We keep losing orders from people who build pipe skids for dairies and boiler houses, because we only sell bare valves. They want a ball valve for DN40 lines that opens and shuts on compressed air, tells the controller and anyone walking past which way it stands, and brings whatever its air supply needs. The lines carry water, oil and low-pressure steam, up to 40 bar and 150 °C. The shell gets tested at 60 bar and mustn't yield. Wetted metal mustn't rust, and the halls are hosed down, so IP65 for the electrics. Figure on 3,000 a year at about €230 each to make, complete.

It goes between EN 1092-1 PN40 flanges, 200 mm face to face, give or take 1.5, with 38 mm clear all through for cleaning pigs. Customers swap drives and accessories between makes, so keep the standard faces: ISO 5211 F07 with a 17 mm square under the drive, VDI/VDE 3845 on it (80 x 30 deck, 20 mm shaft end), G1/4 air. We have 120 mm either side of the pipe's centre and 400 mm above it. Keep it under 13 kg. Pumps shake these skids, so allow 3 g on anything that hangs off the valve.

Plant air is 6.5 to 8 bar, wet and dirty. On 6 bar I want 80 N·m at the stem, so a ball that has sat for months still moves. If the 230 V supply drops out, the valve must shut; if the air goes as well, it may stay put. The "shut" signal has to drop before anything flows, and the ball must line up within a degree at both ends. Next year we'll want the same valve with welding ends for little new tooling. We turn, mill, assemble and test here, and can call on foundries, forges, extruders, moulders, sheet-metal shops, heat treaters, platers and the usual catalogues.

---

## What the brief loads

- **Shut ball:** 40 bar on the seat's 47.4 mm contact circle is 7.1 kN.
- **Shell:** 60 bar on test.
- **Stem:** 80 N·m must arrive after friction, so the drive needs about 100. The stem must also bear the drive's full torque if the ball is stuck.
- **Heat:** oil and 150 °C steam together rule out the common rubbers in the line, and the drive's seals need distance from the pipe.
- **Power cut:** air must do the shutting, because an electric drive would stop where it stood.

## Choosing the layout

| Choice | Taken | Alternative, and why it loses |
|---|---|---|
| Valve body | Middle piece and two equal ends on four studs | Body with one flange cast on: welding ends would need a new body tool |
| Drive | Two pistons with racks on one pinion, air both ways | One piston: 117 mm bore for the same torque, and 6.5 kN sideways on the pinion |
| Shutting | Air, through a spring-returned solenoid valve | Return springs: still giving 80 N·m when run out, they need about 190 N·m of air torque, so a 112 mm bore |
| Drive's direction | Along the pipe | Across it: the air unit beyond its end would reach 155 mm from the centre, against 120 |
| Air unit | On a leg beside the switch box | Above the indicator: 447 mm over the pipe, against 400 |
| Stops | Cam on the pinion, two screws in the rear wall | Screws in the end caps: they stop only the opening stroke |

## Sealing 40 bar with a floating ball

The ball is 62 mm with a 39 mm bore. A slot across its top lets it float downstream when shut, so line pressure presses it on its PTFE seat. The seat's contact ring has 568 mm² of projected area: 7.1 kN / 568 = 12.5 MPa.

The studs close a 0.25 mm gap at each end until metal meets metal. That sets the squeeze on seats and body seals whatever the fitter's arm does.

Ends, seats and ball are bored 39 for the 38 that must stay clear. The ball's 0.6 degrees of play moves the ends of its bore 0.25 mm aside. Closing the gap displaces up to 0.25 x 761 = 190 mm³ of each seat; if all of it went inward over the bore's 478 mm², it would stand in by 0.4 mm and leave 38.2.

The barrel has a 3 mm wall: 6 MPa x 32 / 3 = 64 MPa at 60 bar. 316 suits water, steam and washdown.

The stem goes in from inside, and its 34 mm collar cannot pass the 25.5 mm bore. Two disc springs put 2.4 kN on the packing and follow it as it settles. A 10 mm open gap between neck and drive pad slows the heat.

## Getting the torque from 6 bar

An 83 mm bore gives 5,411 mm² x 0.6 MPa = 3.25 kN a piston. Two of them at the pinion's 16 mm pitch radius make 104 N·m. A quarter turn takes 25.1 mm of stroke.

Air between the pistons opens the valve; air in the end rooms shuts it. A 3.5 mm gallery in the cylinder wall feeds both end rooms, so no outside pipe is needed.

The standard 17 mm square limits the stem. At 104 N·m its shear is 104,000 / (0.208 x 16.9³) = 104 MPa. The tongue in the ball, 9.9 x 34 mm, sees about 115. 316 begins to yield in shear near 118 cold, but at 150 °C near 158 / √3 = 91, so a stem of it would twist.

## Stopping within a degree

The cam meets its screws 22 mm from the axis: 104 / 0.022 = 4.7 kN. One turn of an M8 screw moves the stop by 3.3 degrees. The solenoid's face sits 8 mm below the cylinder's axis, which leaves spanner room at the lock nuts above.

## Saying "shut" in time

The seat's edge lies 39.0 degrees from the pipe's axis and the ball's end edge 40.7 from its bore's axis. Flow therefore starts at 90 - 79.7 = 10.3 degrees. Two cams on the box's shaft press one microswitch each, and face splines reset them in 5 degree steps. A red rotor under a clear dome shows the same to passers-by.

## Materials and processes for 3,000 a year

€230 settles much of this. A flanged end turned from bar would start as 11 kg of 316 to leave about 2.7, so the ends are cast. Equal ends, caps and pistons give each of those tools 6,000 pieces a year.

| Pieces | Material | Process | What it asks of the shape |
|---|---|---|---|
| Valve body, ends | 316 | Investment cast, turned, drilled | Fillets, stock on sealing faces |
| Ball | 316 | Turned from hollow bar, slotted, ground, polished | Flat ends |
| Stem; gland, box shaft | Duplex 1.4462; 304 | Turned, flats milled | Thread run-out, lead-in cones |
| Seats, seals, packing, thrust washer | PTFE | Turned | Plain rings |
| Drive bearings, piston bands | Acetal | Turned | Slit, to spring into place |
| Cylinder | Aluminium 6063-T6 | Extruded, sawn, bored, drilled, anodised | One section |
| Caps, pistons, box base and lid | Aluminium A380 | Die cast, seats machined | Draft, cored bosses |
| Pinion | C45 | Turned, hobbed, broached, hardened, nickel plated | Room for hob and chips |
| Stop cam | C45 | Cut from plate, broached, hardened, ground | One outline |
| Brackets | DC01, 2 mm | Cut, bent, powder coated | Holes clear of bends |
| Indicator, pinion cap; switch cams, guide pads | ABS, PC; acetal | Moulded | Draft, no undercuts |

The mass limit picks aluminium for the cylinder. Its 0.67 litre of metal would weigh 3 kg more in iron and take the whole to about 15 kg.

Air unit, gauge, solenoid valve, air tube with fittings, microswitches, terminal strip, O-rings and fasteners are bought, because 3,000 a year would not pay for their tools and approvals.

## Putting it together

1. Stem, packing, springs and nut go into the body, then ball, seats and ends. The studs are tightened crosswise, to 13 kN each.
2. The upper bearing, thrust ring and cam are held inside the cylinder while the pinion comes up through them. A circlip holds it.
3. With the pinion turned past open, both racks enter together and are wound in. Caps, stop screws and solenoid follow.
4. The drive goes on the pad with both shut. Switch box, bracket and air unit go on top, then the tube from air unit to solenoid valve.
5. Stops are trimmed to the ball, then the switch cams are set.

## Check against the brief

| Target | Verdict |
|---|---|
| Flange fit, 200 ± 1.5 | Met on face diameter, holes and length (199.5 tightened), and on thickness: 18 mm as in EN 1092-1. 15 would save 0.7 kg for the pair, but miss it. **Missed** on the raised face, 2 mm high against 3: the flange must be turned 1 mm deeper round it |
| 38 mm clear | Met cold: bores of 39 leave 38.2 after the ball's play and the squeezed seats, where 38 would have nothing spare. Not shown hot, when the seats swell and creep: a 38 mm gauge must still pass afterwards, or they need a wider bore |
| No yielding at 60 bar | **Missed** locally. The barrel is at 64 MPa, but I estimate 216 at the stem opening's edge, against 205 for cast 316. The ears' fillets yield once when the studs are tightened. The body needs more metal round that opening and the ears thicker roots, both still to be worked out |
| 150 °C, IP65 | To be tested, with the seats at their 12.5 MPa; if they creep too far, they need filled PTFE |
| No rust in the line | Met: 316, duplex and PTFE |
| 80 N·m at 6 bar | To be tested: 104 before friction, an estimated 91 after |
| Shuts on power cut | Met while there is air |
| Brings what its air supply needs | Met but for silencers: air unit and solenoid valve are on board, and we fit the 8 mm tube between them with its two G1/4 elbows, so the installer only brings air to the unit. The solenoid valve's exhausts still stand open to the hoses and need short G1/4 silencers |
| Shows its position | Met: a switch for each end, and red windows when shut |
| "Shut" drops before flow | To be tested: estimated at 6 degrees, flow at 10.3 |
| Within 1 degree | To be tested: the stops trim finely, but square and tongue leave about 0.6 degrees of play either way |
| 120 mm either side | Met: 113, at the tube's elbow on the solenoid valve |
| 400 mm above the pipe | Met: 346 |
| 13 kg | Met as drawn: 12.1, which leaves 0.9 for the metal still to be added |
| 3 g | To be tested for fatigue; the air unit's leg sees under 65 MPa, without resonance. Its natural frequency must be worked out against the pumps' speeds |
| Standard faces | Met on hole patterns, square and threads. **Missed** on the F07 pad, which still needs its 55 mm recess for drives with a spigot. The square enters the drive by only 9.5 mm, and its bearing pressure at 138 N·m is still to be worked out |
| Welding ends | Met: only the end casting changes |
| €230 | Not costed, and must be before release. Served by castings, equal pairs, one extrusion and bought units |

Weak spots:

- The regulator must stay at 6 bar, but nothing holds it there yet: its knob needs a lock, and the pistons' life at 8 bar a proper sum. At 8, a stuck ball puts 138 N·m on the stem, which would twist 316 even cold, and the pistons come close to their fatigue limit. A twisted stem could signal "shut" over an open ball, so it is duplex 1.4462, dearer but good for about 190 MPa in shear at 150 °C against 115 x 138 / 104 = 153.
- About 10 kN on each stud would be too little. I estimate that the test needs 9.2 and that the ears start to fold at 18. A torque wrench can stray by a quarter, so the studs are set to 13, which stays between 9.7 and 16.3. The low end clears my estimate by only 0.5, so a valve with its studs at 9.7 must still prove tight at 60 bar.
- The PTFE thrust washer bears 11 MPa at 40 bar and will creep; the disc springs take that up, but what load they then leave on the packing isn't worked out yet.
- The tall foot's deck screw sits under the box, where only a ring spanner reaches it.

The model below still lacks the metal round the stem's opening, the ears' thicker roots, the 3 mm raised faces, the F07 pad's recess, the silencers and the knob's lock. I won't release it until they are in and the sums, costing and tests named above are done.

design.py (build123d, millimetres) builds the pieces and their assembly, and ends with product, the parts list, where each made piece names the folder of its shop programs. Its other words: bodies: what moves as one, the first standing still; joins: how the copies of a body hold; joints: a tree, each at 0 in the pose drawn; stops: copies that meet at the end of a range; couples: gears, screws, belts and cables; followers: pushed along until they touch; cables: drawn only; order: each copy with the way it comes from, and how far; show: about six seconds of the product at work; stands: false if it is held, hung or bolted down; mounted: what a wall, door or bench holds; yearly: how many are made in a year; spec: the ratings, loads, sizes and flows of such a product. Part 1 of 3:

FILE: design.py
"""DN40 three-piece flanged ball valve with a double-acting actuator, switch box and air unit. It stands shut."""
import math
from functools import cache

from build123d import *


UP, DOWN = (Align.CENTER, Align.CENTER, Align.MIN), (Align.CENTER, Align.CENTER, Align.MAX)
CUT = Mode.SUBTRACT
PITCH = {2.5: 0.45, 3: 0.5, 4: 0.7, 5: 0.8, 6: 1, 8: 1.25, 10: 1.5}
CLEAR = {5: 5.5, 6: 6.6, 8: 9, 10: 10.5}
DRAFT, CORE_DRAFT = 2, 3.5  # on the outside and the inside of die castings
PLAY, SLIP, GRIP, SEAT_DRAFT = 0.1, 0.15, 0.1, 0.55  # running fits; slip and push fits in plastic, at the bottom of their seats
LEAD_IN, LEAD_ANGLE = 0.7, 30  # a side, at the mouth of each bore that a seal enters

# Valve: sizes from the ball's centre
BORE, HALF_LENGTH, PIPE = 39, 100, 50  # 38 stays clear after the ball's play and the seats' squeeze
FLANGE, FLANGE_BACK, FLANGE_FRONT = 150, 82, 98
RAISED_FACE, FLANGE_CIRCLE, FLANGE_HOLE = 88, 110, 18  # face, holes and thickness of EN 1092-1 DN40 PN40
BODY_HALF, BARREL, RIM, RIM_WIDE, PANEL_HIGH = 28, 70, 74, 7, 17
NECK, NECK_TOP, YOKE_DEEP, WINDOW = 39, 59.5, 22, 42
YOKE = [(20.5, 25), (20.5, 51), (26, 57), (26, 70)]
PAD, PAD_TOP, PAD_T, PAD_CIRCLE, SQUARE = 70, 76, 6.5, 70, 17  # ISO 5211 F07
LUG_WIDE, LUG_FRONT, LUG_FLOOR, LUG_WINDOW, LUG_POCKET, STOP_Y = 23, 47, 56, 16, 3.5, -39.5
GUIDE_X, GUIDE_T, GUIDE_D = 8.5, 5, 16
STUD_AT, STUD_LENGTH, STUD_SHANK, STUD_THREAD, EAR, EAR_T = 31, 102, 8.9, 19, 20, 10
STUD_R = math.hypot(STUD_AT, STUD_AT)
BALL, BALL_LONG, CAVITY, SPIGOT_END = 62, 47, 64, 22
SEAT, SEAT_NOSE, SEAL, SEAL_T, SEAL_RING = 50, 20, 69, 2, (68.8, 64.4)
BODY_END = BODY_HALF - 0.25  # the studs close this gap, and so squeeze body seal and seat
BALL_SLOT, BALL_SLOT_FLOOR, BALL_VENT = 10, 23.5, 3
STEM, STEM_BORE, STEM_SCREW, STEM_PITCH, SQUARE_ROUND = 25, 25.5, 24, 1.5, 22
STEM_FOOT, JOURNAL_TOP, STEM_THREAD, SQUARE_FOOT, STEM_TOP = 23.8, 57.5, 62, 73, 86  # as long as the ball's room lets in
COLLAR, COLLAR_FOOT, COLLAR_TOP, THRUST_TOP = 34, 31.5, 34, 35.5
PACKING, PACKING_FOOT, PACKING_LEAD, GLAND_FOOT, GLAND_TOP = 32, 47, 15, 55, 62
DISC, DISC_BORE, DISC_T, DISC_HIGH, STEM_NUT, STEM_NUT_T = 40, 24.5, 1.5, 1.75, 30, 7  # discs are 2.5 high when free
SADDLE_T, SADDLE_WIDE, SADDLE_SPAN, SADDLE_TAB, SADDLE_HOLE = 1, 23, STEM_NUT + 0.3, 7, SQUARE + 0.2

# Actuator: sizes from where the bore crosses the pinion's axis
BARREL_HALF, HALF_HIGH, SIDE, SHOULDER, BULGE, DECK_WIDE, FOOT_WIDE = 77, 56, 44, 44.5, 50, 56, 64
CAP_T, TAB_T, CAP_HIGH, CAP_ROOT, CAP_END, CAP_SCREWS = 9.5, 7.5, 30.5, 83, 76, 74
DECK_HOLES, DRIVE_HIGH, DRIVE_SLOT = (80, 30), 20, 4  # VDI/VDE 3845 accessory face
CYLINDER, MOUTH, MOUTH_DEEP = 83, 95, 6  # the gallery ends in the floor of each mouth, inside the cap's seal
CAP_INSIDE, CAP_LEAN, CAP_WALL, CAP_SPIGOT, SPIGOT_BORE, CAP_STEP, CAP_GROOVE = 74, 6, 4, 4.7, 86, 4.5, (92, -3.55, -0.9)
LAND_Y, LAND_HIGH, NAMUR, PORT, PORT_PITCH, PORT_DEEP = 62, 42, (24, 32), 13.157, 1.337, 9  # VDI/VDE 3845 solenoid face, G1/4
LAND_Z = -8  # face and solenoid stand low, so that a spanner goes on the adjusters' nuts
PASSAGE, GALLERY_Y, GALLERY_Z = 3.5, 44.8, -4
CAP_THREAD, PAD_THREAD, M5_THREAD = 17.5, 14, 10  # depths
PORT_A, PORT_B = (-15.5, GALLERY_Z - PASSAGE - 2.5), (NAMUR[0] / 2, GALLERY_Z)  # x, z of the passages under the ports; A passes under the gallery with a wall of 2.5
MODULE, TEETH, SHIFT, BACKLASH, FACE = 2, 16, 0.3, 0.1, 36
PITCH_R, TOOTH_PITCH = MODULE * TEETH / 2, math.pi * MODULE
RACK_LINE = PITCH_R + SHIFT * MODULE
RACK_TIP, RACK_ROOT, ROOT_R = RACK_LINE - MODULE, RACK_LINE + 1.25 * MODULE, 0.35 * MODULE
PISTON_IN, PISTON, HEAD_T, HEAD_WEB, HEAD_RECESS, BOSS, BOSS_END = 34.5, 82.4, 11.5, 5, 70, 26, 22
PISTON_GROOVE, PISTON_BAND = (78, 1.25, 5.25), (80, 6.5, 10.2)  # grooves: diameter, from, to
RACK_LONG, RACK_BACK, RACK_PLATE, SLIDE_WIDE = 65.3, 39, 24, 44
POCKETS, POCKET, POCKET_Z = (-56, -40, -24, -8), (12.5, 8.5), 6.75
GUSSET_LONG, GUSSET_HIGH, GUSSET_T, GUSSET_Z, GUSSET_TOE = 14, 32, 7, 12, 12
GUIDE_PAD, PAD_BACK = (17, 31), 2 * RACK_BACK + PLAY
LOW_BORE, TOP_BORE, JOURNAL_PLAY, PINION_NECK, LOW_JOURNAL, PINION_FOOT = 40, 22, 0.5, 28, -42, -55.5
LOW_GROOVE, LOW_BAND = (36, -53.5, -50.35), (37, -49, -43)
TOP_JOURNAL, BEARING_BORE, BEARING_TOP, TOP_GROOVE, CLIP_GROOVE = 24, 27, 50.5, (19, 52, 54.65), (19, 58, 59.3)
DECK_WASHER, CLIP_SEAT, DRIVE, DRIVE_FROM, DRIVE_FLATS, FLATS_HIGH = 30, 20, 16, 62, 12, 9
SOCKET_DEEP, PILOT, PILOT_DEEP, DRIVE_THREAD = 19, SQUARE + 0.5, 23, 12  # ISO 5211 socket; M6 of VDI/VDE 3845
CAM_HEX, CAM_KEY, CAM_FOOT, CAM_T, CAM_HUB, CAM_FACE, CAM_REACH, ADJUSTER_X = 25, 13, 22, 8, 18.5, 10, 27.5, 22
RING, RING_SEAT, END_FLOAT, SPOT_FACE, ADJUSTER_SEAT, ADJUSTER_LONG = 32, 40, 0.5, 22, SIDE - 0.5, 45
ADJUSTER_Z = CAM_FOOT + CAM_T / 2
HAT = [(21, 1), (20.7, 9), (13.7, 21.5)]
HAT_WALL, HAT_HOLE = 1.8, 11

# Brackets: sizes from the middle of the actuator's deck
SHEET, BEND_R, STRIP_CORNER = 2, 2, 3
BRIDGE_HALF, BRIDGE_HIGH, BRIDGE_WIDE, BRIDGE_FOOT, BRIDGE_HOLE = 30, 33.5, 50, 9, 20
FOOT_Y, FOOT_END, SHORT_LEG, INNER_LEG, TALL_X, TALL_LEG = 44, 66, 27, 33, 71.5, 142
SIDE_SCREW_Y, SIDE_SCREW_Z, FOOT_SLOT, TALL_SLOT, AIR_BOLT_Y = 12, 19, (40, 59), (30, 131), 12
SLEEVE, SLEEVE_HIGH, SLEEVE_HOLE = 7, 1.7, 7.6  # the feet's tapped collars stand in the bridge's holes

# Switch box: sizes from where its shaft crosses the bridge's top
BOX_R, BOX_LEFT, BOX_HALF, BOX_CORNER = 45, 65, 38, 16
BOX_FLOOR, LIP_FOOT, SEAM, LID_RIM, LID_TOP, LID_FLAT = 13, 27, 30, 36, 48, 33.5
LID_SLOPE = [(LID_RIM, 64, 37), (40, 58, 32), (LID_TOP, 38, 21)]  # height, reach to the left, half width
BOX_BOSS, BOX_SCREWS = 12.5, [(-62, -35, 8.5), (-62, 35, 8.5), (39.5, -31, 13.5), (39.5, 31, 13.5)]  # x, y, foot of the boss
PEDESTAL, BOX_CIRCLE = 44, 50  # ISO 5211 F05
ENTRY_X, ENTRY_Z, ENTRY_Y, ENTRY_BOSS, ENTRY, ENTRY_PITCH = -46, 13.5, 41, 26, 20, 1.5
DOME_R, DOME_Z, DOME_WALL, DOME_FLANGE, DOME_FLANGE_T, DOME_EARS, DOME_EAR, DOME_EAR_HIGH = 30, 47, 2, 65, 4, 50, 11, 6.5
MASK_R, ROTOR_R, SHELL, WINDOW_APEX = 27.7, 25.5, 1.5, 7
SHAFT, SHAFT_FOOT, SHAFT_ROUND = 10, -17, -9
BOX_INSIDE, BOX_WALL, HUB, HUB_FOOT, HUB_TOP, LID_HUB = 5, 3, 18, 2, 17, 40
BOX_THREADS, DOME_THREAD = {2.5: 6.5, 3: 5.5, 4: 6.5, 5: 10.5, 6: 10, ENTRY: 11}, 6  # depths
SEAL_INSET, CORD, CORD_GROOVE, CORD_DEEP, DOME_SEAL = 2.5, 1.5, 2.1, 1.2, 59
SHAFT_UPPER, SHAFT_TOP, MASK_KEY, RETAINER, RETAINER_ROOM = 8, 69.5, 3, (7, 5, 0.5), 3.5
SHAFT_FLAT, FLAT_FOOT, SLANT_FOOT, SLANT_TIP, RUN_OUT = 2.5, 53, 61.5, -3, 4  # the flat and the slanted end that find the rotor
ROTOR_HUB, ROTOR_FOOT, ROTOR_RIM, ROTOR_RAMP, ROTOR_SEAT, ROTOR_SEAT_HIGH = 12, LID_TOP + 0.2, LID_TOP + 2.5, (54, 57), 12.9, 3
SHAFT_GROOVES = [(7, 0.6, 1.55), (7.5, 9, 11), (7, 36.5, 37.45), (5.5, 42, 44)]  # clip, O-ring, clip, O-ring
SPLINES, SPLINE_R, SPLINE_HIGH, SPLINE_FLANGE, COLLAR_NECK = 72, 8, 0.33, 1.8, 12.6  # face splines, each way from where they mesh
LOBE_BASE, LOBE_TIP, LOBE_NOSE, LOBE_T, SPRING, SPRING_WIRE, SPRING_SEAT = 10.3, 13, 1, 4.5, 15.5, 1, 1.5
SWITCH_WAY, SHUT_LEAD, OPEN_LEAD = 25, 15, 20  # at its stop each nose stands so far short of its peak, where the lever still moves fast
SWITCH, SWITCH_HOLES = (27.8, 15.9, 10.3), [(-11.1, 5.15), (11.1, -5.15)]  # V3 microswitch
SWITCH_TABS, TAB = [(9, -11), (21.9, 4.5), (21.9, -1.5)], (8, 0.5, 4.8)  # tips of common, normally closed, normally open
RECEPTACLE, RECEPTACLE_GRIP, RECEPTACLE_D, RECEPTACLE_NIP = 18, 7, 3.2, 0.05
LEVER_HINGE, LEVER_LONG, LEVER_FREE, LEVER_PEAK, LEVER_ARM, LEVER_FACE = (-11.5, 8.2), 28, 6.89, 0.25, 18, 0.9
SWITCH_AT = Pos(0, 0, HUB_TOP + SWITCH[2]) * Rot(0, 0, SWITCH_WAY + 90) * Rot(0, 180, 0) * Pos(-LEVER_ARM, -LOBE_TIP - LEVER_FACE) * Rot(0, 0, -LEVER_PEAK) * Pos(-LEVER_HINGE[0], -LEVER_HINGE[1])
SWITCH_POSTS = [tuple((SWITCH_AT * Pos(*hole)).position)[:2] for hole in SWITCH_HOLES]
STRIP_X, STRIP_Z, STRIP_HIGH, POLE_PITCH, EARTH_AT, EARTH_TURN = -28, 20.5, 6.4, 8, (0, 33), -55
STRIP_POSTS = [(STRIP_X, side * 3 * POLE_PITCH) for side in (-1, 1)]
LOBE_FOOT = HUB_TOP + SWITCH[2] / 2 - LOBE_T / 2
LOBE_TOP = LOBE_FOOT + SWITCH[2] + LOBE_T
SPRING_LONG = SWITCH[2] - LOBE_T + 2 * SPRING_SEAT

# Air unit: sizes from the middle of its ports' axis
AIR_X, AIR_Z, AIR_Y, AIR_BOLT_Z, AIR_PLATE = -103.5, 96.5, 21, 30, 6.5
AIR_BRACKET = [(0, -10), (32, -10), (32, 37), (25.5, 37), (25.5, 21), (17, 9.5), (0, 9.5)]
BOWL = [(17.7, -20.5), (17.7, -24), (16.7, -24), (15.4, -67), (13, -73), (7, -75.5), (7, -79)]
BOWL_THREAD, BOWL_TOP = 33, -14
GAUGE, GAUGE_FROM, GAUGE_BACK, GAUGE_BEZEL, GAUGE_FRONT, GAUGE_Z = 41, 20, 7.5, 23, 32, -2
TUBE, ELBOW, ELBOW_LONG = 8, 17, 20  # the air tube, and its elbows from the port's face to the tube's axis and from the port's axis to the mouth


def rod(d, z0, z1, mode=Mode.ADD):
    """A cylinder from z0 to z1 at each location."""
    with Locations((0, 0, min(z0, z1))):
        Cylinder(d / 2, abs(z1 - z0), align=UP, mode=mode)


def post(d, z0, z1, draft=DRAFT, mode=Mode.ADD):
    """A boss or cored hole that is d across at z0 and narrows toward z1."""
    with Locations(Location((0, 0, z0), (0 if z1 > z0 else 180, 0, 0))):
        Cone(d / 2, d / 2 - abs(z1 - z0) * math.tan(math.radians(draft)), abs(z1 - z0), align=UP, mode=mode)


def lead_in(d, z, way):
    """The cone at the mouth of a bore that runs from z, up (1) or down (-1)."""
    post(d + 2 * LEAD_IN, z, z + 2 * way, LEAD_ANGLE, CUT)


def folded(line, wide, thick=SHEET, radius=BEND_R, corner=STRIP_CORNER):
    """Sheet bent along the centre line (x, z), with round corners at both ends."""
    with BuildPart() as strip:
        with BuildLine(Plane.XZ) as path:
            FilletPolyline(*line, radius=radius + thick / 2)
        with BuildSketch(Plane(path.wire() @ 0, x_dir=(0, 1, 0), z_dir=path.wire() % 0)):
            Rectangle(wide, thick)
        sweep()
        fillet([e for e in strip.edges() if abs(e.length - thick) < 0.01 and any(math.dist((e.center().X, e.center().Z), p) < 0.01 for p in (line[0], line[-1]))], corner)
    return strip.part


def groove(d, z0, z1):
    """A groove turned down to d."""
    add(Pos(0, 0, z0) * make_ring(MOUTH, d, z1 - z0), mode=CUT)


def flats(across, z0, z1):
    """Two flats that face along x."""
    with Locations((across / 2 + 10, 0, z0), (-across / 2 - 10, 0, z0)):
        Box(20, 40, z1 - z0, align=UP, mode=CUT)


def tapped(d, deep, pitch=None):
    """A blind thread down from each location, and its tap drill two pitches further."""
    pitch = pitch or PITCH[d]
    rod(d, 0, -deep, CUT)
    rod(round(d - pitch, 1), 0, -deep - 2 * pitch, CUT)


def circles(part, d):
    return [edge for edge in part.edges().filter_by(GeomType.CIRCLE) if abs(2 * edge.radius - d) < 0.01]


def corners(x, y):
    return [(i * x / 2, j * y / 2) for i in (-1, 1) for j in (-1, 1)]


def bolt_circle(d):
    return corners(d / math.sqrt(2), d / math.sqrt(2))


@cache
def make_ring(outer, inner, high):
    with BuildPart() as ring:
        with BuildSketch():
            Circle(outer / 2)
            Circle(inner / 2, mode=CUT)
        extrude(amount=high)
    return ring.part


# ---- Valve


def valve_body_casting():
    under = PAD_TOP - PAD_T
    with BuildPart() as body:
        Cylinder(BARREL / 2, 2 * BODY_END, rotation=(0, 90, 0))
        rod(NECK, 0, NECK_TOP)
        fillet(body.edges().filter_by(GeomType.BSPLINE), 3)
        with BuildSketch(Plane.YZ):  # the raised panels for the rating
            Circle(BARREL / 2 + 0.8)
            Rectangle(RIM, PANEL_HIGH, mode=Mode.INTERSECT)
        extrude(amount=BODY_END, both=True)
        with BuildSketch():
            Polygon((BODY_HALF - RIM_WIDE - 2, BARREL / 2 - 1), (BODY_END, BARREL / 2 - 1), (BODY_END, RIM / 2), (BODY_HALF - RIM_WIDE + 1, RIM / 2), align=None)
            mirror(about=Plane.YZ)
        revolve(axis=Axis.X)
        with BuildSketch(Plane.XZ) as yoke:
            Polygon(*YOKE, *[(-x, z) for x, z in reversed(YOKE)], align=None)
            fillet(yoke.vertices().group_by(Axis.Y)[1] + yoke.vertices().group_by(Axis.Y)[2], 3)
            with Locations((0, NECK_TOP + PAD_TOP / 2)):
                RectangleRounded(WINDOW, PAD_TOP, 1.5, mode=CUT)
        extrude(amount=YOKE_DEEP / 2, both=True)
        with BuildSketch(Plane.XY.offset(under)):
            RectangleRounded(PAD, PAD, 9)
            with Locations((0, -LUG_FRONT / 2)):
                RectangleRounded(LUG_WIDE, LUG_FRONT, 3)
        extrude(amount=PAD_T)
        with BuildSketch(Plane.XZ.offset(NECK / 2 - 4)):  # the lug for a hand lever's stop
            with Locations((0, (LUG_FLOOR + under) / 2)):
                Rectangle(LUG_WIDE, under - LUG_FLOOR)
            with Locations((0, (NECK_TOP + under) / 2)):
                RectangleRounded(LUG_WINDOW, under - NECK_TOP, 1, mode=CUT)
        extrude(amount=LUG_FRONT - 1 - NECK / 2 + 4)
        rod(WINDOW, NECK_TOP, PAD_TOP, CUT)
        with BuildSketch(Plane.YZ.offset(GUIDE_X - GUIDE_T / 2)):  # the eye that keeps the body on one stud
            with Locations((-STUD_AT / 2, STUD_AT)):
                SlotCenterToCenter(STUD_AT, GUIDE_D)
        eye = extrude(amount=GUIDE_T, mode=Mode.PRIVATE)
        add(eye.fillet(1.5, eye.edges().filter_by(Plane.YZ)))
    return body.part


def stop_nut_pocket(above=0):
    with BuildPart() as pocket:
        with BuildSketch(Plane.XY.offset(PAD_TOP - LUG_POCKET)):
            with Locations((0, STOP_Y - 5.5)):
                RectangleRounded(LUG_WINDOW, -STOP_Y, 3.5, align=(Align.CENTER, Align.MIN))
        extrude(amount=LUG_POCKET + above)
    return pocket.part


def make_valve_body():
    with BuildPart() as body:
        add(valve_body_casting())
        with Locations(Plane.YZ):
            rod(CAVITY, -BODY_HALF, BODY_HALF, CUT)
            for side in (-1, 1):
                rod(SEAL, side * BODY_HALF, side * (BODY_HALF - SEAL_T), CUT)
            with Locations((-STUD_AT, STUD_AT)):
                rod(CLEAR[10], 0, 2 * GUIDE_X, CUT)
        rod(COLLAR + 0.5, 0, THRUST_TOP, CUT)
        rod(STEM_BORE, 0, PAD_TOP, CUT)
        rod(PACKING, PACKING_FOOT, PAD_TOP, CUT)
        lead_in(PACKING, NECK_TOP, -1)
        with Locations(*bolt_circle(PAD_CIRCLE)):
            rod(CLEAR[8], PAD_TOP - PAD_T, PAD_TOP, CUT)
        add(stop_nut_pocket(), mode=CUT)
        with Locations((0, STOP_Y)):
            rod(CLEAR[6], LUG_FLOOR, PAD_TOP, CUT)
    return body.part


def flanged_end_casting():
    with BuildPart() as end:
        with BuildSketch(Plane.XY.offset(BODY_HALF)) as plate:
            Circle(RIM / 2 + 0.5)
            SlotCenterToCenter(2 * STUD_R, EAR)
            SlotCenterToCenter(2 * STUD_R, EAR, rotation=90)
            fillet([v for v in plate.vertices() if math.hypot(v.X, v.Y) < STUD_R], 8)
        extrude(amount=EAR_T)
        fillet(end.edges().group_by(Axis.Z)[-1], 1.2)
        rod(PIPE, BODY_HALF, FLANGE_BACK)
        rod(FLANGE, FLANGE_BACK, FLANGE_FRONT)
        fillet(circles(end, PIPE), 5)
        chamfer(circles(end, FLANGE), 0.8)
        post(RAISED_FACE + 4, FLANGE_FRONT, HALF_LENGTH, 45)
        rod(CAVITY - PLAY, SPIGOT_END, BODY_HALF)
    return end.part


@cache
def make_flanged_end():
    with BuildPart() as end:
        add(flanged_end_casting())
        rod(BORE, 0, HALF_LENGTH, CUT)
        rod(SEAT, 0, BODY_HALF, CUT)
        with PolarLocations(STUD_R, 4):
            rod(CLEAR[10], BODY_HALF, BODY_HALF + EAR_T, CUT)
        with PolarLocations(FLANGE_CIRCLE / 2, 4):
            rod(FLANGE_HOLE, FLANGE_BACK, HALF_LENGTH, CUT)
    return end.part


def make_ball():
    with BuildPart() as ball:
        Sphere(BALL / 2)
        Box(2 * BALL, 2 * BALL, BALL_LONG, mode=Mode.INTERSECT)
        rod(BORE, -BALL, BALL, CUT)
        with Locations((0, BALL_SLOT_FLOOR + BALL / 2, 0)):
            Box(BALL, BALL, BALL_SLOT, mode=CUT)
        with Locations(Plane.ZX):  # it vents the body's room into the pipe when the valve is open
            rod(BALL_VENT, 0, BALL_SLOT_FLOOR, CUT)
    return ball.part


@cache
def make_seat():
    with BuildPart() as seat:
        rod(SEAT - PLAY, SEAT_NOSE, BODY_HALF)
        rod(BORE, 0, BODY_HALF, CUT)
        Sphere(BALL / 2, mode=CUT)
    return seat.part


def make_body_seal():  # squeezed by an eighth, it fills its recess
    return make_ring(*SEAL_RING, SEAL_T)


def make_thrust_washer():
    return make_ring(COLLAR, STEM, THRUST_TOP - COLLAR_TOP)


def make_packing():
    return make_ring(PACKING, STEM - PLAY, GLAND_FOOT - PACKING_FOOT)

def make_gland():
    return make_ring(PACKING - 3 * PLAY, STEM + PLAY, GLAND_TOP - GLAND_FOOT)


def make_stem():
    with BuildPart() as stem:
        rod(STEM_SCREW, JOURNAL_TOP, SQUARE_FOOT)
        chamfer(stem.edges().group_by(Axis.Z)[-1], 1)
        rod(SQUARE_ROUND, SQUARE_FOOT, STEM_TOP)  # the square lies inside the thread's root
        chamfer(stem.edges().group_by(Axis.Z)[-1], 0.5)
        post(STEM - PLAY, JOURNAL_TOP, JOURNAL_TOP + 2, PACKING_LEAD)  # the packing clears the thread and rides up this cone
        rod(STEM - PLAY, COLLAR_TOP, JOURNAL_TOP)
        rod(COLLAR, STEM_FOOT, COLLAR_TOP)
        flats(SQUARE - PLAY, SQUARE_FOOT, STEM_TOP)
        with Locations(Rot(0, 0, 90)):
            flats(SQUARE - PLAY, SQUARE_FOOT, STEM_TOP)
            flats(BALL_SLOT - PLAY, STEM_FOOT, COLLAR_FOOT)
    return stem.part

def make_lock_saddle():  # it sits on the stem's square, and its tabs keep the nut from working loose
    x, z = (SADDLE_SPAN + SADDLE_T) / 2, SADDLE_T - SADDLE_TAB
    with BuildPart() as saddle:
        add(folded([(-x, z), (-x, SADDLE_T / 2), (x, SADDLE_T / 2), (x, z)], SADDLE_WIDE, SADDLE_T, SADDLE_T, SADDLE_T))
        Box(SADDLE_HOLE, SADDLE_HOLE, SADDLE_T, align=UP, mode=CUT)
    return saddle.part


# ---- Actuator


def cylinder_outline(decks=True, land=False):
    """The extrusion's outside, which the caps follow."""
    with BuildSketch() as outline:
        Rectangle(2 * SIDE, 2 * SHOULDER)
        Circle(BULGE)
        if decks:
            Rectangle(DECK_WIDE, HALF_HIGH, align=(Align.CENTER, Align.MIN))
            fillet(outline.vertices().group_by(Axis.Y)[-1], 4)
            Rectangle(FOOT_WIDE, HALF_HIGH, align=(Align.CENTER, Align.MAX))
        else:
            Rectangle(2 * BULGE, 2 * SHOULDER, mode=Mode.INTERSECT)
        if land:
            with Locations((0, LAND_Z)):
                Rectangle(LAND_Y, LAND_HIGH, align=(Align.MIN, Align.CENTER))
        fillet([v for v in outline.vertices() if v.Y < SHOULDER + 1], 2)
    return outline.sketch


def make_actuator_body():
    with BuildPart() as body:
        with BuildSketch(Plane.YZ):
            add(cylinder_outline(land=True))
            Circle(CYLINDER / 2, mode=CUT)
            with Locations((GALLERY_Y, GALLERY_Z)):
                Circle(PASSAGE / 2, mode=CUT)
        extrude(amount=BARREL_HALF, both=True)
        for side in (-1, 1):
            with Locations(Plane((side * BARREL_HALF, 0, 0), z_dir=(side, 0, 0), x_dir=(0, 1, 0))):
                rod(MOUTH, 0, -MOUTH_DEEP, CUT)
                lead_in(MOUTH, 0, -1)
                lead_in(CYLINDER, -MOUTH_DEEP, -1)
                with Locations(*corners(CAP_SCREWS, CAP_SCREWS)):
                    tapped(6, CAP_THREAD)
            with Locations(Plane((side * ADJUSTER_X, 0, ADJUSTER_Z), z_dir=(0, 1, 0))):
                rod(8, 0, SIDE, CUT)
                rod(SPOT_FACE, ADJUSTER_SEAT, LAND_Y, CUT)
            with Locations(Plane((side * NAMUR[0] / 2, LAND_Y, LAND_Z), z_dir=(0, 1, 0))):
                tapped(PORT, PORT_DEEP, PORT_PITCH)
        for (x, z), to in [(PORT_A, 0), (PORT_B, GALLERY_Y)]:  # port A to the middle room, port B to the gallery
            with Locations(Plane((x, 0, z), z_dir=(0, 1, 0))):
                rod(PASSAGE, to, LAND_Y, CUT)
        with Locations(*[Plane((x, LAND_Y, LAND_Z + z), z_dir=(0, 1, 0)) for x, z in corners(*NAMUR)]):
            tapped(5, M5_THREAD)
        rod(LOW_BORE, -HALF_HIGH, 0, CUT)
        lead_in(LOW_BORE, -HALF_HIGH, 1)
        rod(RING + 0.5, 0, RING_SEAT, CUT)
        rod(BEARING_BORE, 0, BEARING_TOP, CUT)
        rod(TOP_BORE, 0, HALF_HIGH, CUT)
        lead_in(TOP_BORE, BEARING_TOP, 1)
        with Locations(*[(x, y, HALF_HIGH) for x, y in corners(*DECK_HOLES)]):
            tapped(5, M5_THREAD)
        with Locations(*[Location((x, y, -HALF_HIGH), (180, 0, 0)) for x, y in bolt_circle(PAD_CIRCLE)]):
            tapped(8, PAD_THREAD)
    return body.part


def end_cap_casting():
    with BuildPart() as cap:
        extrude(cylinder_outline(), TAB_T, taper=DRAFT)
        extrude(cylinder_outline(decks=False), CAP_T, taper=DRAFT)
        with Locations((0, 0, CAP_T)):
            Cone(CAP_ROOT / 2, CAP_END / 2, CAP_HIGH - CAP_T, align=UP)
        fillet(cap.edges().group_by(Axis.Z)[-1], 3)
        fillet(circles(cap, CAP_ROOT), 1)
        rod(MOUTH - PLAY, -CAP_SPIGOT, 0)  # the air passes under its end
        post(SPIGOT_BORE, -CAP_SPIGOT, CAP_STEP, CAP_LEAN, CUT)
        fillet(cap.edges().filter_by_position(Axis.Z, CAP_STEP - 0.1, CAP_STEP + 0.1).filter_by(lambda edge: edge.length > math.pi * CAP_INSIDE), 1.5)
        post(CAP_INSIDE, 0, CAP_HIGH - CAP_WALL, CAP_LEAN, CUT)
        fillet(cap.edges().filter_by_position(Axis.Z, CAP_HIGH - CAP_WALL - 0.1, CAP_HIGH - CAP_WALL + 0.1), 2)
    return cap.part


@cache
def make_end_cap():
    with BuildPart() as cap:
        add(end_cap_casting())
        groove(*CAP_GROOVE)
        with Locations(*corners(CAP_SCREWS, CAP_SCREWS)):
            rod(CLEAR[6], 0, CAP_T, CUT)
    return cap.part


def piston_casting():
    lean = math.tan(math.radians(DRAFT))
    flank = math.tan(math.radians(20))
    with BuildPart() as piston:
        with BuildSketch(Plane.YZ):
            Polygon((-RACK_TIP, FACE / 2 - 4.5 * lean), (-RACK_ROOT, FACE / 2), (-RACK_ROOT - 20, FACE / 2 - 20 * lean), (-RACK_ROOT - 20, 20 * lean - FACE / 2), (-RACK_ROOT, -FACE / 2), (-RACK_TIP, 4.5 * lean - FACE / 2), align=None)
            Circle(RACK_BACK, mode=Mode.INTERSECT)
        extrude(amount=-RACK_LONG)
        with BuildSketch() as gaps:
            with Locations(*[(k * TOOTH_PITCH - PISTON_IN, -RACK_ROOT) for k in range(-5, 3)]):
                half = TOOTH_PITCH / 4 + BACKLASH / 2 - 1.25 * MODULE * flank
                Polygon((-half, 0), (half, 0), (half + 5 * flank, 5), (-half - 5 * flank, 5), align=None)
            fillet(gaps.vertices().group_by(Axis.Y)[0], ROOT_R)
            with Locations((0, -RACK_ROOT)):
                Rectangle(PISTON_IN - 2 * TOOTH_PITCH, 5, align=(Align.MAX, Align.MIN))
        extrude(amount=FACE, both=True, mode=CUT)
        with BuildSketch(Plane.XZ.offset(RACK_ROOT)):  # two gussets carry the head's load into the rack
            with Locations((0, -GUSSET_Z), (0, GUSSET_Z)):
                Rectangle(4 * GUSSET_LONG, GUSSET_T)
        walls = extrude(amount=-GUSSET_HIGH, taper=CORE_DRAFT, mode=Mode.PRIVATE)
        with BuildSketch() as gusset:  # its toe sweeps into the rack
            Polygon((-GUSSET_LONG, -RACK_ROOT), (0, -RACK_ROOT), (0, GUSSET_HIGH - RACK_ROOT), align=None)
            with Locations((0, -RACK_ROOT)):
                Rectangle(RACK_LONG, GUSSET_T, align=Align.MAX)
            fillet(gusset.vertices().filter_by_position(Axis.X, -GUSSET_LONG - 0.1, -GUSSET_LONG + 0.1), GUSSET_TOE)
        add(walls & extrude(amount=FACE, both=True, mode=Mode.PRIVATE))
        with BuildSketch():  # draft for the two slides that form the rack
            Polygon((0, -CYLINDER / 2), (0, CYLINDER / 2), (-1.3, -RACK_ROOT), align=None)
        add(extrude(amount=SLIDE_WIDE / 2, both=True, mode=Mode.PRIVATE) & Cylinder(PISTON / 2 - 1, 10, rotation=(0, 90, 0), mode=Mode.PRIVATE))
        with BuildSketch(Plane.XZ.offset(RACK_BACK)):
            with Locations(*[(x, z) for x in POCKETS for z in (-POCKET_Z, POCKET_Z)]):
                RectangleRounded(*POCKET, 2.5)
        extrude(amount=RACK_PLATE - RACK_BACK, taper=CORE_DRAFT, mode=CUT)
        fillet(piston.edges(Select.LAST).group_by(Axis.Y)[-1], 1)
        with Locations(Plane.YZ):
            rod(PISTON, 0, HEAD_T)
            post(HEAD_RECESS, HEAD_T, HEAD_WEB, CORE_DRAFT + 1, CUT)
            post(BOSS, HEAD_WEB, BOSS_END, CORE_DRAFT)
        fillet(piston.edges().filter_by_position(Axis.X, HEAD_WEB - 0.1, HEAD_WEB + 0.1), 1.5)
        with BuildSketch(Plane.YZ.offset(HEAD_WEB)):  # ribs
            with PolarLocations((HEAD_RECESS + BOSS) / 4, 5, -120, 240, endpoint=True):
                Rectangle((HEAD_RECESS - BOSS) / 2 + 4, 4.5)
        extrude(amount=HEAD_T - HEAD_WEB - 1, taper=CORE_DRAFT + 1)
        with Locations(Plane.YZ):
            post(BOSS - 9, BOSS_END, HEAD_WEB, CORE_DRAFT, CUT)
    return piston.part


@cache
def make_piston():
    with BuildPart() as piston:
        add(piston_casting())
        with Locations(Plane.YZ):
            groove(*PISTON_BAND)
            groove(*PISTON_GROOVE)
    return piston.part


def make_band(bore, seat, play=2 * PLAY):
    """A split bearing ring that springs into its seat."""
    d, z0, z1 = seat
    with BuildPart() as band:
        add(Pos(0, 0, z0 + PLAY) * make_ring(bore - play, d, z1 - z0 - 2 * PLAY))
        with Locations((0, bore / 2, z0)):
            Box(1.5, 10, z1 - z0, align=UP, mode=CUT)
    return band.part


def make_piston_band():
    return make_band(CYLINDER, PISTON_BAND)


def make_lower_bearing():
    return make_band(LOW_BORE, LOW_BAND)


def make_upper_bearing():
    return make_band(BEARING_BORE, (TOP_JOURNAL, RING_SEAT, BEARING_TOP), 0)


@cache
def make_guide_pad():
    with BuildPart() as pad:
        with BuildSketch(Plane.XZ.offset(RACK_BACK)):  # two keys that stand in the rack's last pockets
            with GridLocations(0, 2 * POCKET_Z + POCKET[1] - 4, 1, 2):
                RectangleRounded(POCKET[0] - 1, 2.4, 1.1)
        extrude(amount=-5, taper=1)
        with BuildSketch(Plane.XZ.offset(CYLINDER / 2)):
            RectangleRounded(*GUIDE_PAD, 1.5)
        plate = extrude(amount=-8, taper=-1, mode=Mode.PRIVATE)
        add(plate & (Plane.YZ.offset(-GUIDE_PAD[0]) * make_ring(CYLINDER - PLAY, PAD_BACK, 2 * GUIDE_PAD[0])))
    return pad.part


def pinion_teeth():
    base, tip, root = PITCH_R * math.cos(math.radians(20)), RACK_LINE + MODULE, RACK_LINE - 1.25 * MODULE
    involute = lambda r: math.tan(math.acos(base / r)) - math.acos(base / r)
    thick = TOOTH_PITCH / 2 + 2 * SHIFT * MODULE * math.tan(math.radians(20)) - BACKLASH
    half = lambda r: thick / 2 / PITCH_R + involute(PITCH_R) - involute(r)
    flank = [(r * math.cos(half(r)), r * math.sin(half(r))) for r in [base + (tip - base) * (k / 5) ** 1.5 for k in range(6)]]
    with BuildSketch() as tooth:
        with BuildLine():
            Line((0, 0), flank[0])
            Spline(*flank)
            mirror(about=Plane.XZ)
            RadiusArc(flank[-1], (flank[-1][0], -flank[-1][1]), tip)
        make_face()
    with BuildSketch() as gear:
        Circle(root)
        with PolarLocations(0, TEETH):
            add(tooth.sketch)
    return gear.sketch


def cam_seat(play=0):
    """A hexagon with one corner cut off, so that the stop cam fits one way only."""
    with BuildSketch() as seat:
        RegularPolygon((CAM_HEX - play) / 2, 6, major_radius=False)
        split(bisect_by=Plane.YZ.offset(CAM_KEY - play / 2), keep=Keep.BOTTOM)
    return seat.sketch


def make_pinion():
    top = HALF_HIGH + DRIVE_HIGH
    with BuildPart() as pinion:
        rod(PINION_NECK, CAM_FOOT, CAM_FOOT + CAM_T - PLAY)
        chamfer(pinion.edges().group_by(Axis.Z)[-1], 1)
        extrude(cam_seat(PLAY), top, mode=Mode.INTERSECT)
        rod(LOW_BORE - JOURNAL_PLAY, PINION_FOOT, LOW_JOURNAL)
        rod(PINION_NECK, LOW_JOURNAL, CAM_FOOT)
        rod(TOP_JOURNAL - PLAY, CAM_FOOT, BEARING_TOP - END_FLOAT)
        chamfer(pinion.edges().group_by(Axis.Z)[-1], 0.5)
        rod(TOP_BORE - JOURNAL_PLAY, CAM_FOOT, HALF_HIGH - 0.5)
        rod(CLIP_SEAT - PLAY, 0, DRIVE_FROM)
        rod(DRIVE, 0, top)  # knurled where the cap grips it
        for seat in (LOW_GROOVE, LOW_BAND, TOP_GROOVE, CLIP_GROOVE):
            groove(*seat)
        flats(DRIVE_FLATS, top - FLATS_HIGH, top)
        with Locations((0, 0, top)):
            Box(DRIVE_SLOT, DRIVE, DRIVE_SLOT, align=DOWN, mode=CUT)
            tapped(6, DRIVE_THREAD)
        with Locations((0, 0, PINION_FOOT)):
            Box(SQUARE, SQUARE, SOCKET_DEEP, align=UP, mode=CUT)
            rod(PILOT, 0, PILOT_DEEP, CUT)
        extrude(pinion_teeth(), FACE / 2, both=True)
    return pinion.part


def stop_cam_outline():
    """Its two flat faces meet the adjusters a quarter turn apart. Without them it turns all round in the cylinder."""
    with BuildSketch() as outline:
        Circle(CAM_REACH)
        with Locations((CAM_FACE, CAM_FACE)):
            Rectangle(2 * CAM_REACH, 2 * CAM_REACH, align=Align.MAX, mode=Mode.INTERSECT)
        Circle(CAM_HUB)
        fillet([v for v in outline.vertices() if abs(max(v.X, v.Y) - CAM_FACE) < 0.01], 0.6)
    return outline.sketch


def make_stop_cam():
    with BuildPart() as cam:
        with BuildSketch():
            add(stop_cam_outline())
            add(cam_seat(), mode=CUT)
        extrude(amount=CAM_T)
    return cam.part


def make_thrust_ring():
    return make_ring(RING, TOP_JOURNAL + PLAY, RING_SEAT - CAM_FOOT - CAM_T - END_FLOAT)


def make_deck_washer():
    return make_ring(DECK_WASHER, CLIP_SEAT + PLAY, 1)


def make_pinion_cap():
    top = HAT[-1][1]
    with BuildPart() as cap:
        with BuildSketch(Plane.XZ):
            Polygon(*HAT, (HAT_HOLE / 2, top), (HAT_HOLE / 2, DRIVE_HIGH), (HAT[2][0] - 1.2, DRIVE_HIGH), *[(r - HAT_WALL, z) for r, z in HAT[1::-1]], align=None)
        revolve(axis=Axis.Z)
        post(DRIVE + 3.4, DRIVE_HIGH, DRIVE_HIGH - 6, 1)
        fillet(circles(cap, DRIVE + 3.4) + circles(cap, 2 * (HAT[2][0] - 1.2)), 0.8)
        with BuildSketch(Plane.XY.offset(DRIVE_HIGH)):  # a push fit on the pinion's knurl and flats
            Circle((DRIVE - GRIP) / 2)
            Rectangle(DRIVE_FLATS - GRIP, DRIVE, mode=Mode.INTERSECT)
        extrude(amount=-6, taper=-SEAT_DRAFT, mode=CUT)
    return cap.part


# ---- Brackets


def make_bridge():
    x, z = BRIDGE_HALF - SHEET / 2, BRIDGE_HIGH - SHEET / 2
    with BuildPart() as bridge:
        add(folded([(-x, BRIDGE_FOOT), (-x, z), (x, z), (x, BRIDGE_FOOT)], BRIDGE_WIDE))
        rod(BRIDGE_HOLE, 0, BRIDGE_HIGH, CUT)
        with Locations(*bolt_circle(BOX_CIRCLE)):
            rod(CLEAR[6], 0, BRIDGE_HIGH, CUT)
        with Locations(*[Plane.YZ * Pos(y, SIDE_SCREW_Z) for y in (-SIDE_SCREW_Y, SIDE_SCREW_Y)]):
            rod(SLEEVE_HOLE, -BRIDGE_HALF, BRIDGE_HALF, CUT)
    return bridge.part


def foot(inner_leg, outer_end):
    x = BRIDGE_HALF + SHEET / 2
    with BuildPart() as part:
        add(folded([(x, inner_leg), (x, SHEET / 2), *outer_end], FOOT_Y))
        with BuildSketch():
            with Locations(*[(sum(FOOT_SLOT) / 2, side * DECK_HOLES[1] / 2) for side in (-1, 1)]):
                SlotCenterToCenter(FOOT_SLOT[1] - FOOT_SLOT[0], CLEAR[5])
        extrude(amount=SHEET, mode=CUT)
        with Locations(*[Plane.YZ * Pos(y, SIDE_SCREW_Z) for y in (-SIDE_SCREW_Y, SIDE_SCREW_Y)]):
            rod(SLEEVE, BRIDGE_HALF - SLEEVE_HIGH, BRIDGE_HALF)
            rod(5, 0, BRIDGE_HALF + SHEET, CUT)
    return part.part


def make_short_foot():
    return foot(SHORT_LEG, [(FOOT_END, SHEET / 2)])


def make_tall_foot():
    x = TALL_X - SHEET / 2
    with BuildPart() as tall:
        add(foot(INNER_LEG, [(x, SHEET / 2), (x, TALL_LEG)]))
        with BuildSketch(Plane.YZ.offset(TALL_X)):
            with Locations((-AIR_BOLT_Y, sum(TALL_SLOT) / 2), (AIR_BOLT_Y, sum(TALL_SLOT) / 2)):
                SlotCenterToCenter(TALL_SLOT[1] - TALL_SLOT[0], CLEAR[6], rotation=90)
        extrude(amount=-SHEET, mode=CUT)
    return tall.part


# ---- Switch box


@cache
def box_outline(inset, z):
    with BuildSketch(Plane.XY.offset(z)) as outline:
        Circle(BOX_R - inset)
        with Locations((inset - BOX_LEFT, 0)):
            RectangleRounded(BOX_LEFT + 20, 2 * (BOX_HALF - inset), BOX_CORNER - inset, align=(Align.MIN, Align.CENTER))
        fillet([v for v in outline.vertices() if -BOX_R < v.X < 0], 10 + inset)
    return outline.sketch


def box_flange():
    with BuildSketch(Plane.XY.offset(SEAM)) as flange:
        add(box_outline(0, 0))
        with Locations(*[(x, y) for x, y, _ in BOX_SCREWS]):
            Circle(BOX_BOSS / 2)
        fillet([v for v in flange.vertices() if any(abs(math.dist((v.X, v.Y), s[:2]) - BOX_BOSS / 2) < 0.01 for s in BOX_SCREWS)], 3)
    return flange.sketch


def trough(wide, half, top):
    """The U-shaped channel between the cable entries."""
    lean = (top - ENTRY_Z) * math.tan(math.radians(DRAFT + 1))
    with BuildPart() as channel:
        with BuildSketch(Plane.XZ):
            with Locations((ENTRY_X, ENTRY_Z)):
                Circle(wide / 2)
                Polygon((-wide / 2, 0), (wide / 2, 0), (wide / 2 + lean, top - ENTRY_Z), (-wide / 2 - lean, top - ENTRY_Z), align=None)
        extrude(amount=half, both=True)
    return channel.part


def box_room(more=0):
    """The hollow of the base, or a room that reaches more into its walls."""
    with BuildPart() as room:
        extrude(box_outline(BOX_INSIDE - more, SEAM), BOX_FLOOR + BOX_WALL - more - SEAM, taper=CORE_DRAFT)
        fillet(room.edges().group_by(Axis.Z)[0], 4 + more)
        add(trough(ENTRY_BOSS - 2 * (BOX_WALL - more), BOX_HALF, SEAM) & extrude(box_outline(BOX_INSIDE - more, SEAM), -SEAM, taper=CORE_DRAFT, mode=Mode.PRIVATE))
    return room.part

def box_base_casting():
    posts = [*SWITCH_POSTS, EARTH_AT]
    with BuildPart() as base:
        extrude(box_outline(1, LIP_FOOT), BOX_FLOOR - LIP_FOOT, taper=DRAFT)
        fillet(base.edges().group_by(Axis.Z)[0], 8)
        extrude(box_flange(), LIP_FOOT - SEAM, taper=DRAFT)
        for x, y, z in BOX_SCREWS:
            with Locations((x, y)):
                post(BOX_BOSS - 0.4, LIP_FOOT, z)
            with BuildSketch(Plane.XY.offset(LIP_FOOT)):  # a rib ties the boss to the wall
                SlotCenterPoint((0.9 * x, 0.9 * y), (x, y), 7)
            extrude(amount=BOX_FLOOR + 3 - LIP_FOOT, taper=DRAFT)
        add(trough(ENTRY_BOSS, ENTRY_Y, SEAM))
        post(PEDESTAL, BOX_FLOOR, 0)
        with Locations(*bolt_circle(BOX_CIRCLE)):
            post(BOX_BOSS, BOX_FLOOR, 0)
        with BuildSketch(Plane.XY.offset(BOX_FLOOR + 1)):  # pads under the screw posts
            for x, y in posts:
                SlotCenterPoint((0.85 * x, 0.85 * y), (x, y), 10)
        extrude(amount=-6.5, taper=CORE_DRAFT)
        with Locations(*STRIP_POSTS):
            post(6.5, BOX_FLOOR + 1, BOX_FLOOR - 2, CORE_DRAFT)
        add(box_room(), mode=CUT)
        for x, y, z in BOX_SCREWS[:2]:
            with Locations((x, y)):
                post(5.5, z, z + 6, CORE_DRAFT + 1, CUT)  # cored out
        post(PEDESTAL - 8, 0, BOX_FLOOR, CORE_DRAFT, CUT)
        post(HUB + 1, BOX_FLOOR, HUB_FOOT, CORE_DRAFT)
        post(HUB + 1, BOX_FLOOR, HUB_TOP, CORE_DRAFT)
        with Locations(*posts):
            post(8.5, BOX_FLOOR + 1, HUB_TOP, CORE_DRAFT)
        with Locations(*STRIP_POSTS):
            post(6.5, BOX_FLOOR + 1, STRIP_Z, CORE_DRAFT)
        extrude(box_outline(SEAL_INSET - CORD_GROOVE / 2, SEAM) - box_outline(SEAL_INSET + CORD_GROOVE / 2, SEAM), -CORD_DEEP, mode=CUT)
    return base.part

def make_box_base():
    with BuildPart() as base:
        add(box_base_casting())
        rod(SHAFT + 2, 0, SEAM, CUT)
        with Locations(*[Location((x, y, 0), (180, 0, 0)) for x, y in bolt_circle(BOX_CIRCLE)]):
            tapped(6, BOX_THREADS[6])
        with Locations(*[(x, y, SEAM) for x, y, _ in BOX_SCREWS]):
            tapped(5, BOX_THREADS[5])
        with Locations(*[(x, y, HUB_TOP) for x, y in SWITCH_POSTS]):
            tapped(3, BOX_THREADS[3])
        with Locations((*EARTH_AT, HUB_TOP)):
            tapped(4, BOX_THREADS[4])
        with Locations(*[(x, y, STRIP_Z) for x, y in STRIP_POSTS]):
            tapped(2.5, BOX_THREADS[2.5])
        with Locations(*[Plane((ENTRY_X, side * ENTRY_Y, ENTRY_Z), z_dir=(0, side, 0)) for side in (-1, 1)]):
            tapped(ENTRY, BOX_THREADS[ENTRY], ENTRY_PITCH)
    return base.part


def lid_roof(wall):
    """The cone under the dome and the slope over the terminals; with wall, the room under them."""
    with BuildPart() as roof:
        for z, left, half in LID_SLOPE:
            with BuildSketch(Plane.XY.offset(z - 0.8 * wall)):
                with Locations((1.6 * wall - left, 0)):
                    RectangleRounded(left + 10, 2 * half - 3.2 * wall, BOX_CORNER - 1 - 1.6 * wall, align=(Align.MIN, Align.CENTER))
        loft()
        with Locations((0, 0, LID_RIM - 0.8 * wall)):
            Cone(BOX_R - 1 - 1.6 * wall, LID_FLAT - 0.6 * wall, LID_TOP - LID_RIM, align=UP)
    return roof.part


def box_lid_casting():
    ears = corners(DOME_EARS, DOME_EARS)
    with BuildPart() as lid:
        extrude(box_flange(), LID_RIM - SEAM, taper=DRAFT)
        add(lid_roof(0))
        with Locations(*[(x, y) for x, y, _ in BOX_SCREWS]):
            post(BOX_BOSS + 1.5, LID_TOP, LID_RIM, CORE_DRAFT, CUT)
        with Locations(*ears):
            post(DOME_EAR + 0.8, LID_RIM + 2, LID_TOP)
        extrude(box_outline(BOX_INSIDE, SEAM), LID_RIM - 0.8 * BOX_WALL - SEAM, taper=CORE_DRAFT + 2, mode=CUT)
        add(lid_roof(BOX_WALL), mode=CUT)
        with Locations(*ears):
            post(8, LID_TOP - 2, LID_HUB - 1.5, CORE_DRAFT + 1)
        post(HUB - 1, LID_TOP - 1, LID_HUB, CORE_DRAFT + 1)
        post(HUB - 1, LID_TOP, LID_TOP + ROTOR_SEAT_HIGH)  # the rotor's bearing
        post(ROTOR_SEAT, LID_TOP + ROTOR_SEAT_HIGH, LID_TOP, CORE_DRAFT, CUT)
        add(Pos(0, 0, LID_TOP - CORD_DEEP) * make_ring(DOME_SEAL + CORD + CORD_GROOVE, DOME_SEAL + CORD - CORD_GROOVE, CORD_DEEP), mode=CUT)
        with Locations((0, MASK_R - 1.5), (0, 1.5 - MASK_R)):  # pegs that key the mask
            post(MASK_KEY - 0.2, LID_TOP, LID_TOP + 2, 5)
    return lid.part


def make_box_lid():
    with BuildPart() as lid:
        add(box_lid_casting())
        rod(SHAFT_UPPER + 2, SEAM, LID_TOP, CUT)
        with Locations(*[(x, y) for x, y, _ in BOX_SCREWS]):
            rod(CLEAR[5], SEAM, LID_RIM, CUT)
            rod(RETAINER[0] + 0.5, SEAM, SEAM + RETAINER_ROOM, CUT)
        with Locations(*[(x, y, LID_TOP) for x, y in corners(DOME_EARS, DOME_EARS)]):
            tapped(3, DOME_THREAD)
    return lid.part


def shell(r, wall, foot):
    """A spherical cap about the dome's centre."""
    with BuildPart() as cap:
        with Locations((0, 0, DOME_Z)):
            Sphere(r)
            Sphere(r - wall, mode=CUT)
        split(bisect_by=Plane.XY.offset(foot))
    return cap.part


def vanes(r, foot):
    """A cap with two windows, toward -x and +x."""
    with BuildPart() as cap:
        add(shell(r, SHELL, foot))
        with BuildSketch(Plane.XY.offset(DOME_Z)):
            Polygon((WINDOW_APEX - 1, 0), (34, -40), (34, 40), align=None)
            mirror(about=Plane.YZ)
        extrude(amount=DOME_R, taper=1.5, mode=CUT)
    return cap.part


def make_dome():
    ears = corners(DOME_EARS, DOME_EARS)
    with BuildPart() as dome:
        post(DOME_FLANGE, LID_TOP, LID_TOP + DOME_FLANGE_T)
        with Locations(*ears):
            post(DOME_EAR, LID_TOP, LID_TOP + DOME_EAR_HIGH)
            post(6.6, LID_TOP + DOME_EAR_HIGH, LID_TOP + 3, mode=CUT)
            rod(3.4, LID_TOP, LID_TOP + 3, CUT)
        with Locations((0, 0, DOME_Z)):
            Sphere(DOME_R)
            Sphere(DOME_R - DOME_WALL, mode=CUT)
        split(bisect_by=Plane.XY.offset(LID_TOP))
    return dome.part


def make_mask():
    with BuildPart() as mask:
        add(vanes(MASK_R, LID_TOP))
        with Locations((0, 0, LID_TOP)):
            Box(MASK_KEY, 2 * DOME_R, 2.5, align=UP, mode=CUT)
    return mask.part


def make_rotor():
    """Its hub runs in the lid, and the mask keeps it there. As the lid goes on, the shaft's slanted end turns it until their flats meet."""
    with BuildPart() as rotor:
        with BuildSketch(Plane.XY.offset(ROTOR_FOOT)):
            Circle(ROTOR_HUB / 2)
        extrude(amount=DOME_Z + ROTOR_R - 1.2 - ROTOR_FOOT, taper=-SEAT_DRAFT)
        add(vanes(ROTOR_R, ROTOR_RIM).rotate(Axis.Z, 90))
        with BuildSketch(Plane.XY.offset(SHAFT_TOP)):
            Circle((SHAFT_UPPER + PLAY) / 2)
        socket = extrude(amount=ROTOR_FOOT - SHAFT_TOP, taper=-SEAT_DRAFT, mode=Mode.PRIVATE)
        with BuildSketch(Plane.YZ):
            Polygon((SHAFT_FLAT + PLAY / 2, SHAFT_TOP), (SHAFT_FLAT + 2 * PLAY, ROTOR_RAMP[1]), (SHAFT / 2, ROTOR_RAMP[0]), (SHAFT / 2, SHAFT_TOP), align=None)
        add(socket - extrude(amount=SHAFT, both=True, mode=Mode.PRIVATE), mode=CUT)
        post(SHAFT_UPPER + 2, ROTOR_FOOT, ROTOR_FOOT + 2, LEAD_ANGLE, CUT)
    return rotor.part


def make_box_shaft():
    flats_top = LOBE_TOP + SPLINE_FLANGE
    with BuildPart() as shaft:
        rod(SHAFT - PLAY / 2, SHAFT_FOOT, flats_top)
        rod(SHAFT_UPPER - PLAY / 2, flats_top, SHAFT_TOP)
        chamfer(shaft.edges().group_by(Axis.Z)[-1], 0.5)
        for seat in SHAFT_GROOVES:
            groove(*seat)
        flats(DRIVE_SLOT - PLAY / 2, SHAFT_FOOT, SHAFT_ROUND)
        flats(SHAFT_UPPER, LOBE_FOOT - SPLINE_FLANGE, flats_top)
        with BuildSketch(Plane.YZ):
            Polygon((SHAFT, FLAT_FOOT), (SHAFT, SHAFT_TOP), (SLANT_TIP, SHAFT_TOP), (SHAFT_FLAT, SLANT_FOOT), (SHAFT_FLAT, FLAT_FOOT), align=None)
            with Locations((SHAFT_FLAT + RUN_OUT, FLAT_FOOT)):
                Circle(RUN_OUT)
        extrude(amount=SHAFT, both=True, mode=CUT)
    return shaft.part


def face_splines(first):
    """Pointed 60 degree teeth that run toward the axis and mesh about z = 0. The spring draws them home without play."""
    with BuildPart() as tooth:
        for r in (COLLAR_NECK / 2 - 0.3, SPLINE_R - PLAY):
            half = r * math.tan(math.pi / SPLINES)
            high = half * math.sqrt(3)
            with BuildSketch(Plane.YZ.offset(r)):
                Polygon((0, high / 2), (-1.3 * half, -0.8 * high), (1.3 * half, -0.8 * high), align=None)
        loft(ruled=True)
    return [at * tooth.part for at in PolarLocations(0, SPLINES, first)]


@cache
def make_cam_collar():  # the two collars stand neck to neck between the shaft's shoulder and its clip
    neck = (LOBE_TOP - LOBE_FOOT) / 2
    with BuildPart() as collar:
        rod(2 * SPLINE_R, -SPLINE_FLANGE, -SPLINE_HIGH)
        post(COLLAR_NECK, -SPLINE_HIGH, neck, SEAT_DRAFT)
        add(face_splines(0))
        with BuildSketch(Plane.XY.offset(neck)):
            Circle(SHAFT / 2)
            Rectangle(SHAFT_UPPER + PLAY / 2, 2 * SHAFT, mode=Mode.INTERSECT)
        extrude(amount=-neck - SPLINE_FLANGE, taper=-SEAT_DRAFT, mode=CUT)
    return collar.part


@cache
def make_switch_cam():  # pushed off its splines against the spring, it can be turned to a new setting
    nose = LOBE_TIP - LOBE_NOSE
    slope = math.acos((LOBE_BASE - LOBE_NOSE) / nose)
    c, s = math.cos(slope), math.sin(slope)
    with BuildPart() as cam:
        with BuildSketch(Plane.XY.offset(SPLINE_HIGH)):
            Circle(LOBE_BASE)
            Polygon((LOBE_BASE * c, -LOBE_BASE * s), (nose + LOBE_NOSE * c, -LOBE_NOSE * s), (nose + LOBE_NOSE * c, LOBE_NOSE * s), (LOBE_BASE * c, LOBE_BASE * s), align=None)
            with Locations((nose, 0)):
                Circle(LOBE_NOSE)
        extrude(amount=LOBE_T - SPLINE_HIGH)
        add([Rot(180, 0, 0) * tooth for tooth in face_splines(180 / SPLINES)])
        rod(COLLAR_NECK + 2 * SLIP, -1, LOBE_T, CUT)
        rod(SPRING + 0.6, LOBE_T - SPRING_SEAT, LOBE_T, CUT)
    return cam.part


def make_cam_spring():
    return make_ring(SPRING, SPRING - 2 * SPRING_WIRE, SPRING_LONG)


# ---- Bought parts

HEXAGON = {5: (8, 3.5, 4.7), 6: (10, 4, 5.2), 8: (13, 5.3, 6.8), 10: (16, 6.4, 8.4)}  # across flats, head, nut
SOCKET_HEAD = {5: (8.5, 4), 6: (10, 5)}  # head, key
PAN_HEAD = {2.5: (5, 2.1), 3: (5.6, 2.4), 4: (8, 3.1)}
WASHER = (10, 5.3, 1)  # M5
LUG_PALM, LUG_BARREL = (8, 4.3, 0.8), 3.4
LOCK_WASHER = {4: (7.6, 4.1, 0.9), 5: (9.2, 5.1, 1.2), 6: (11.8, 6.1, 1.6), 8: (14.8, 8.1, 2), 10: (18.1, 10.2, 2.2)}
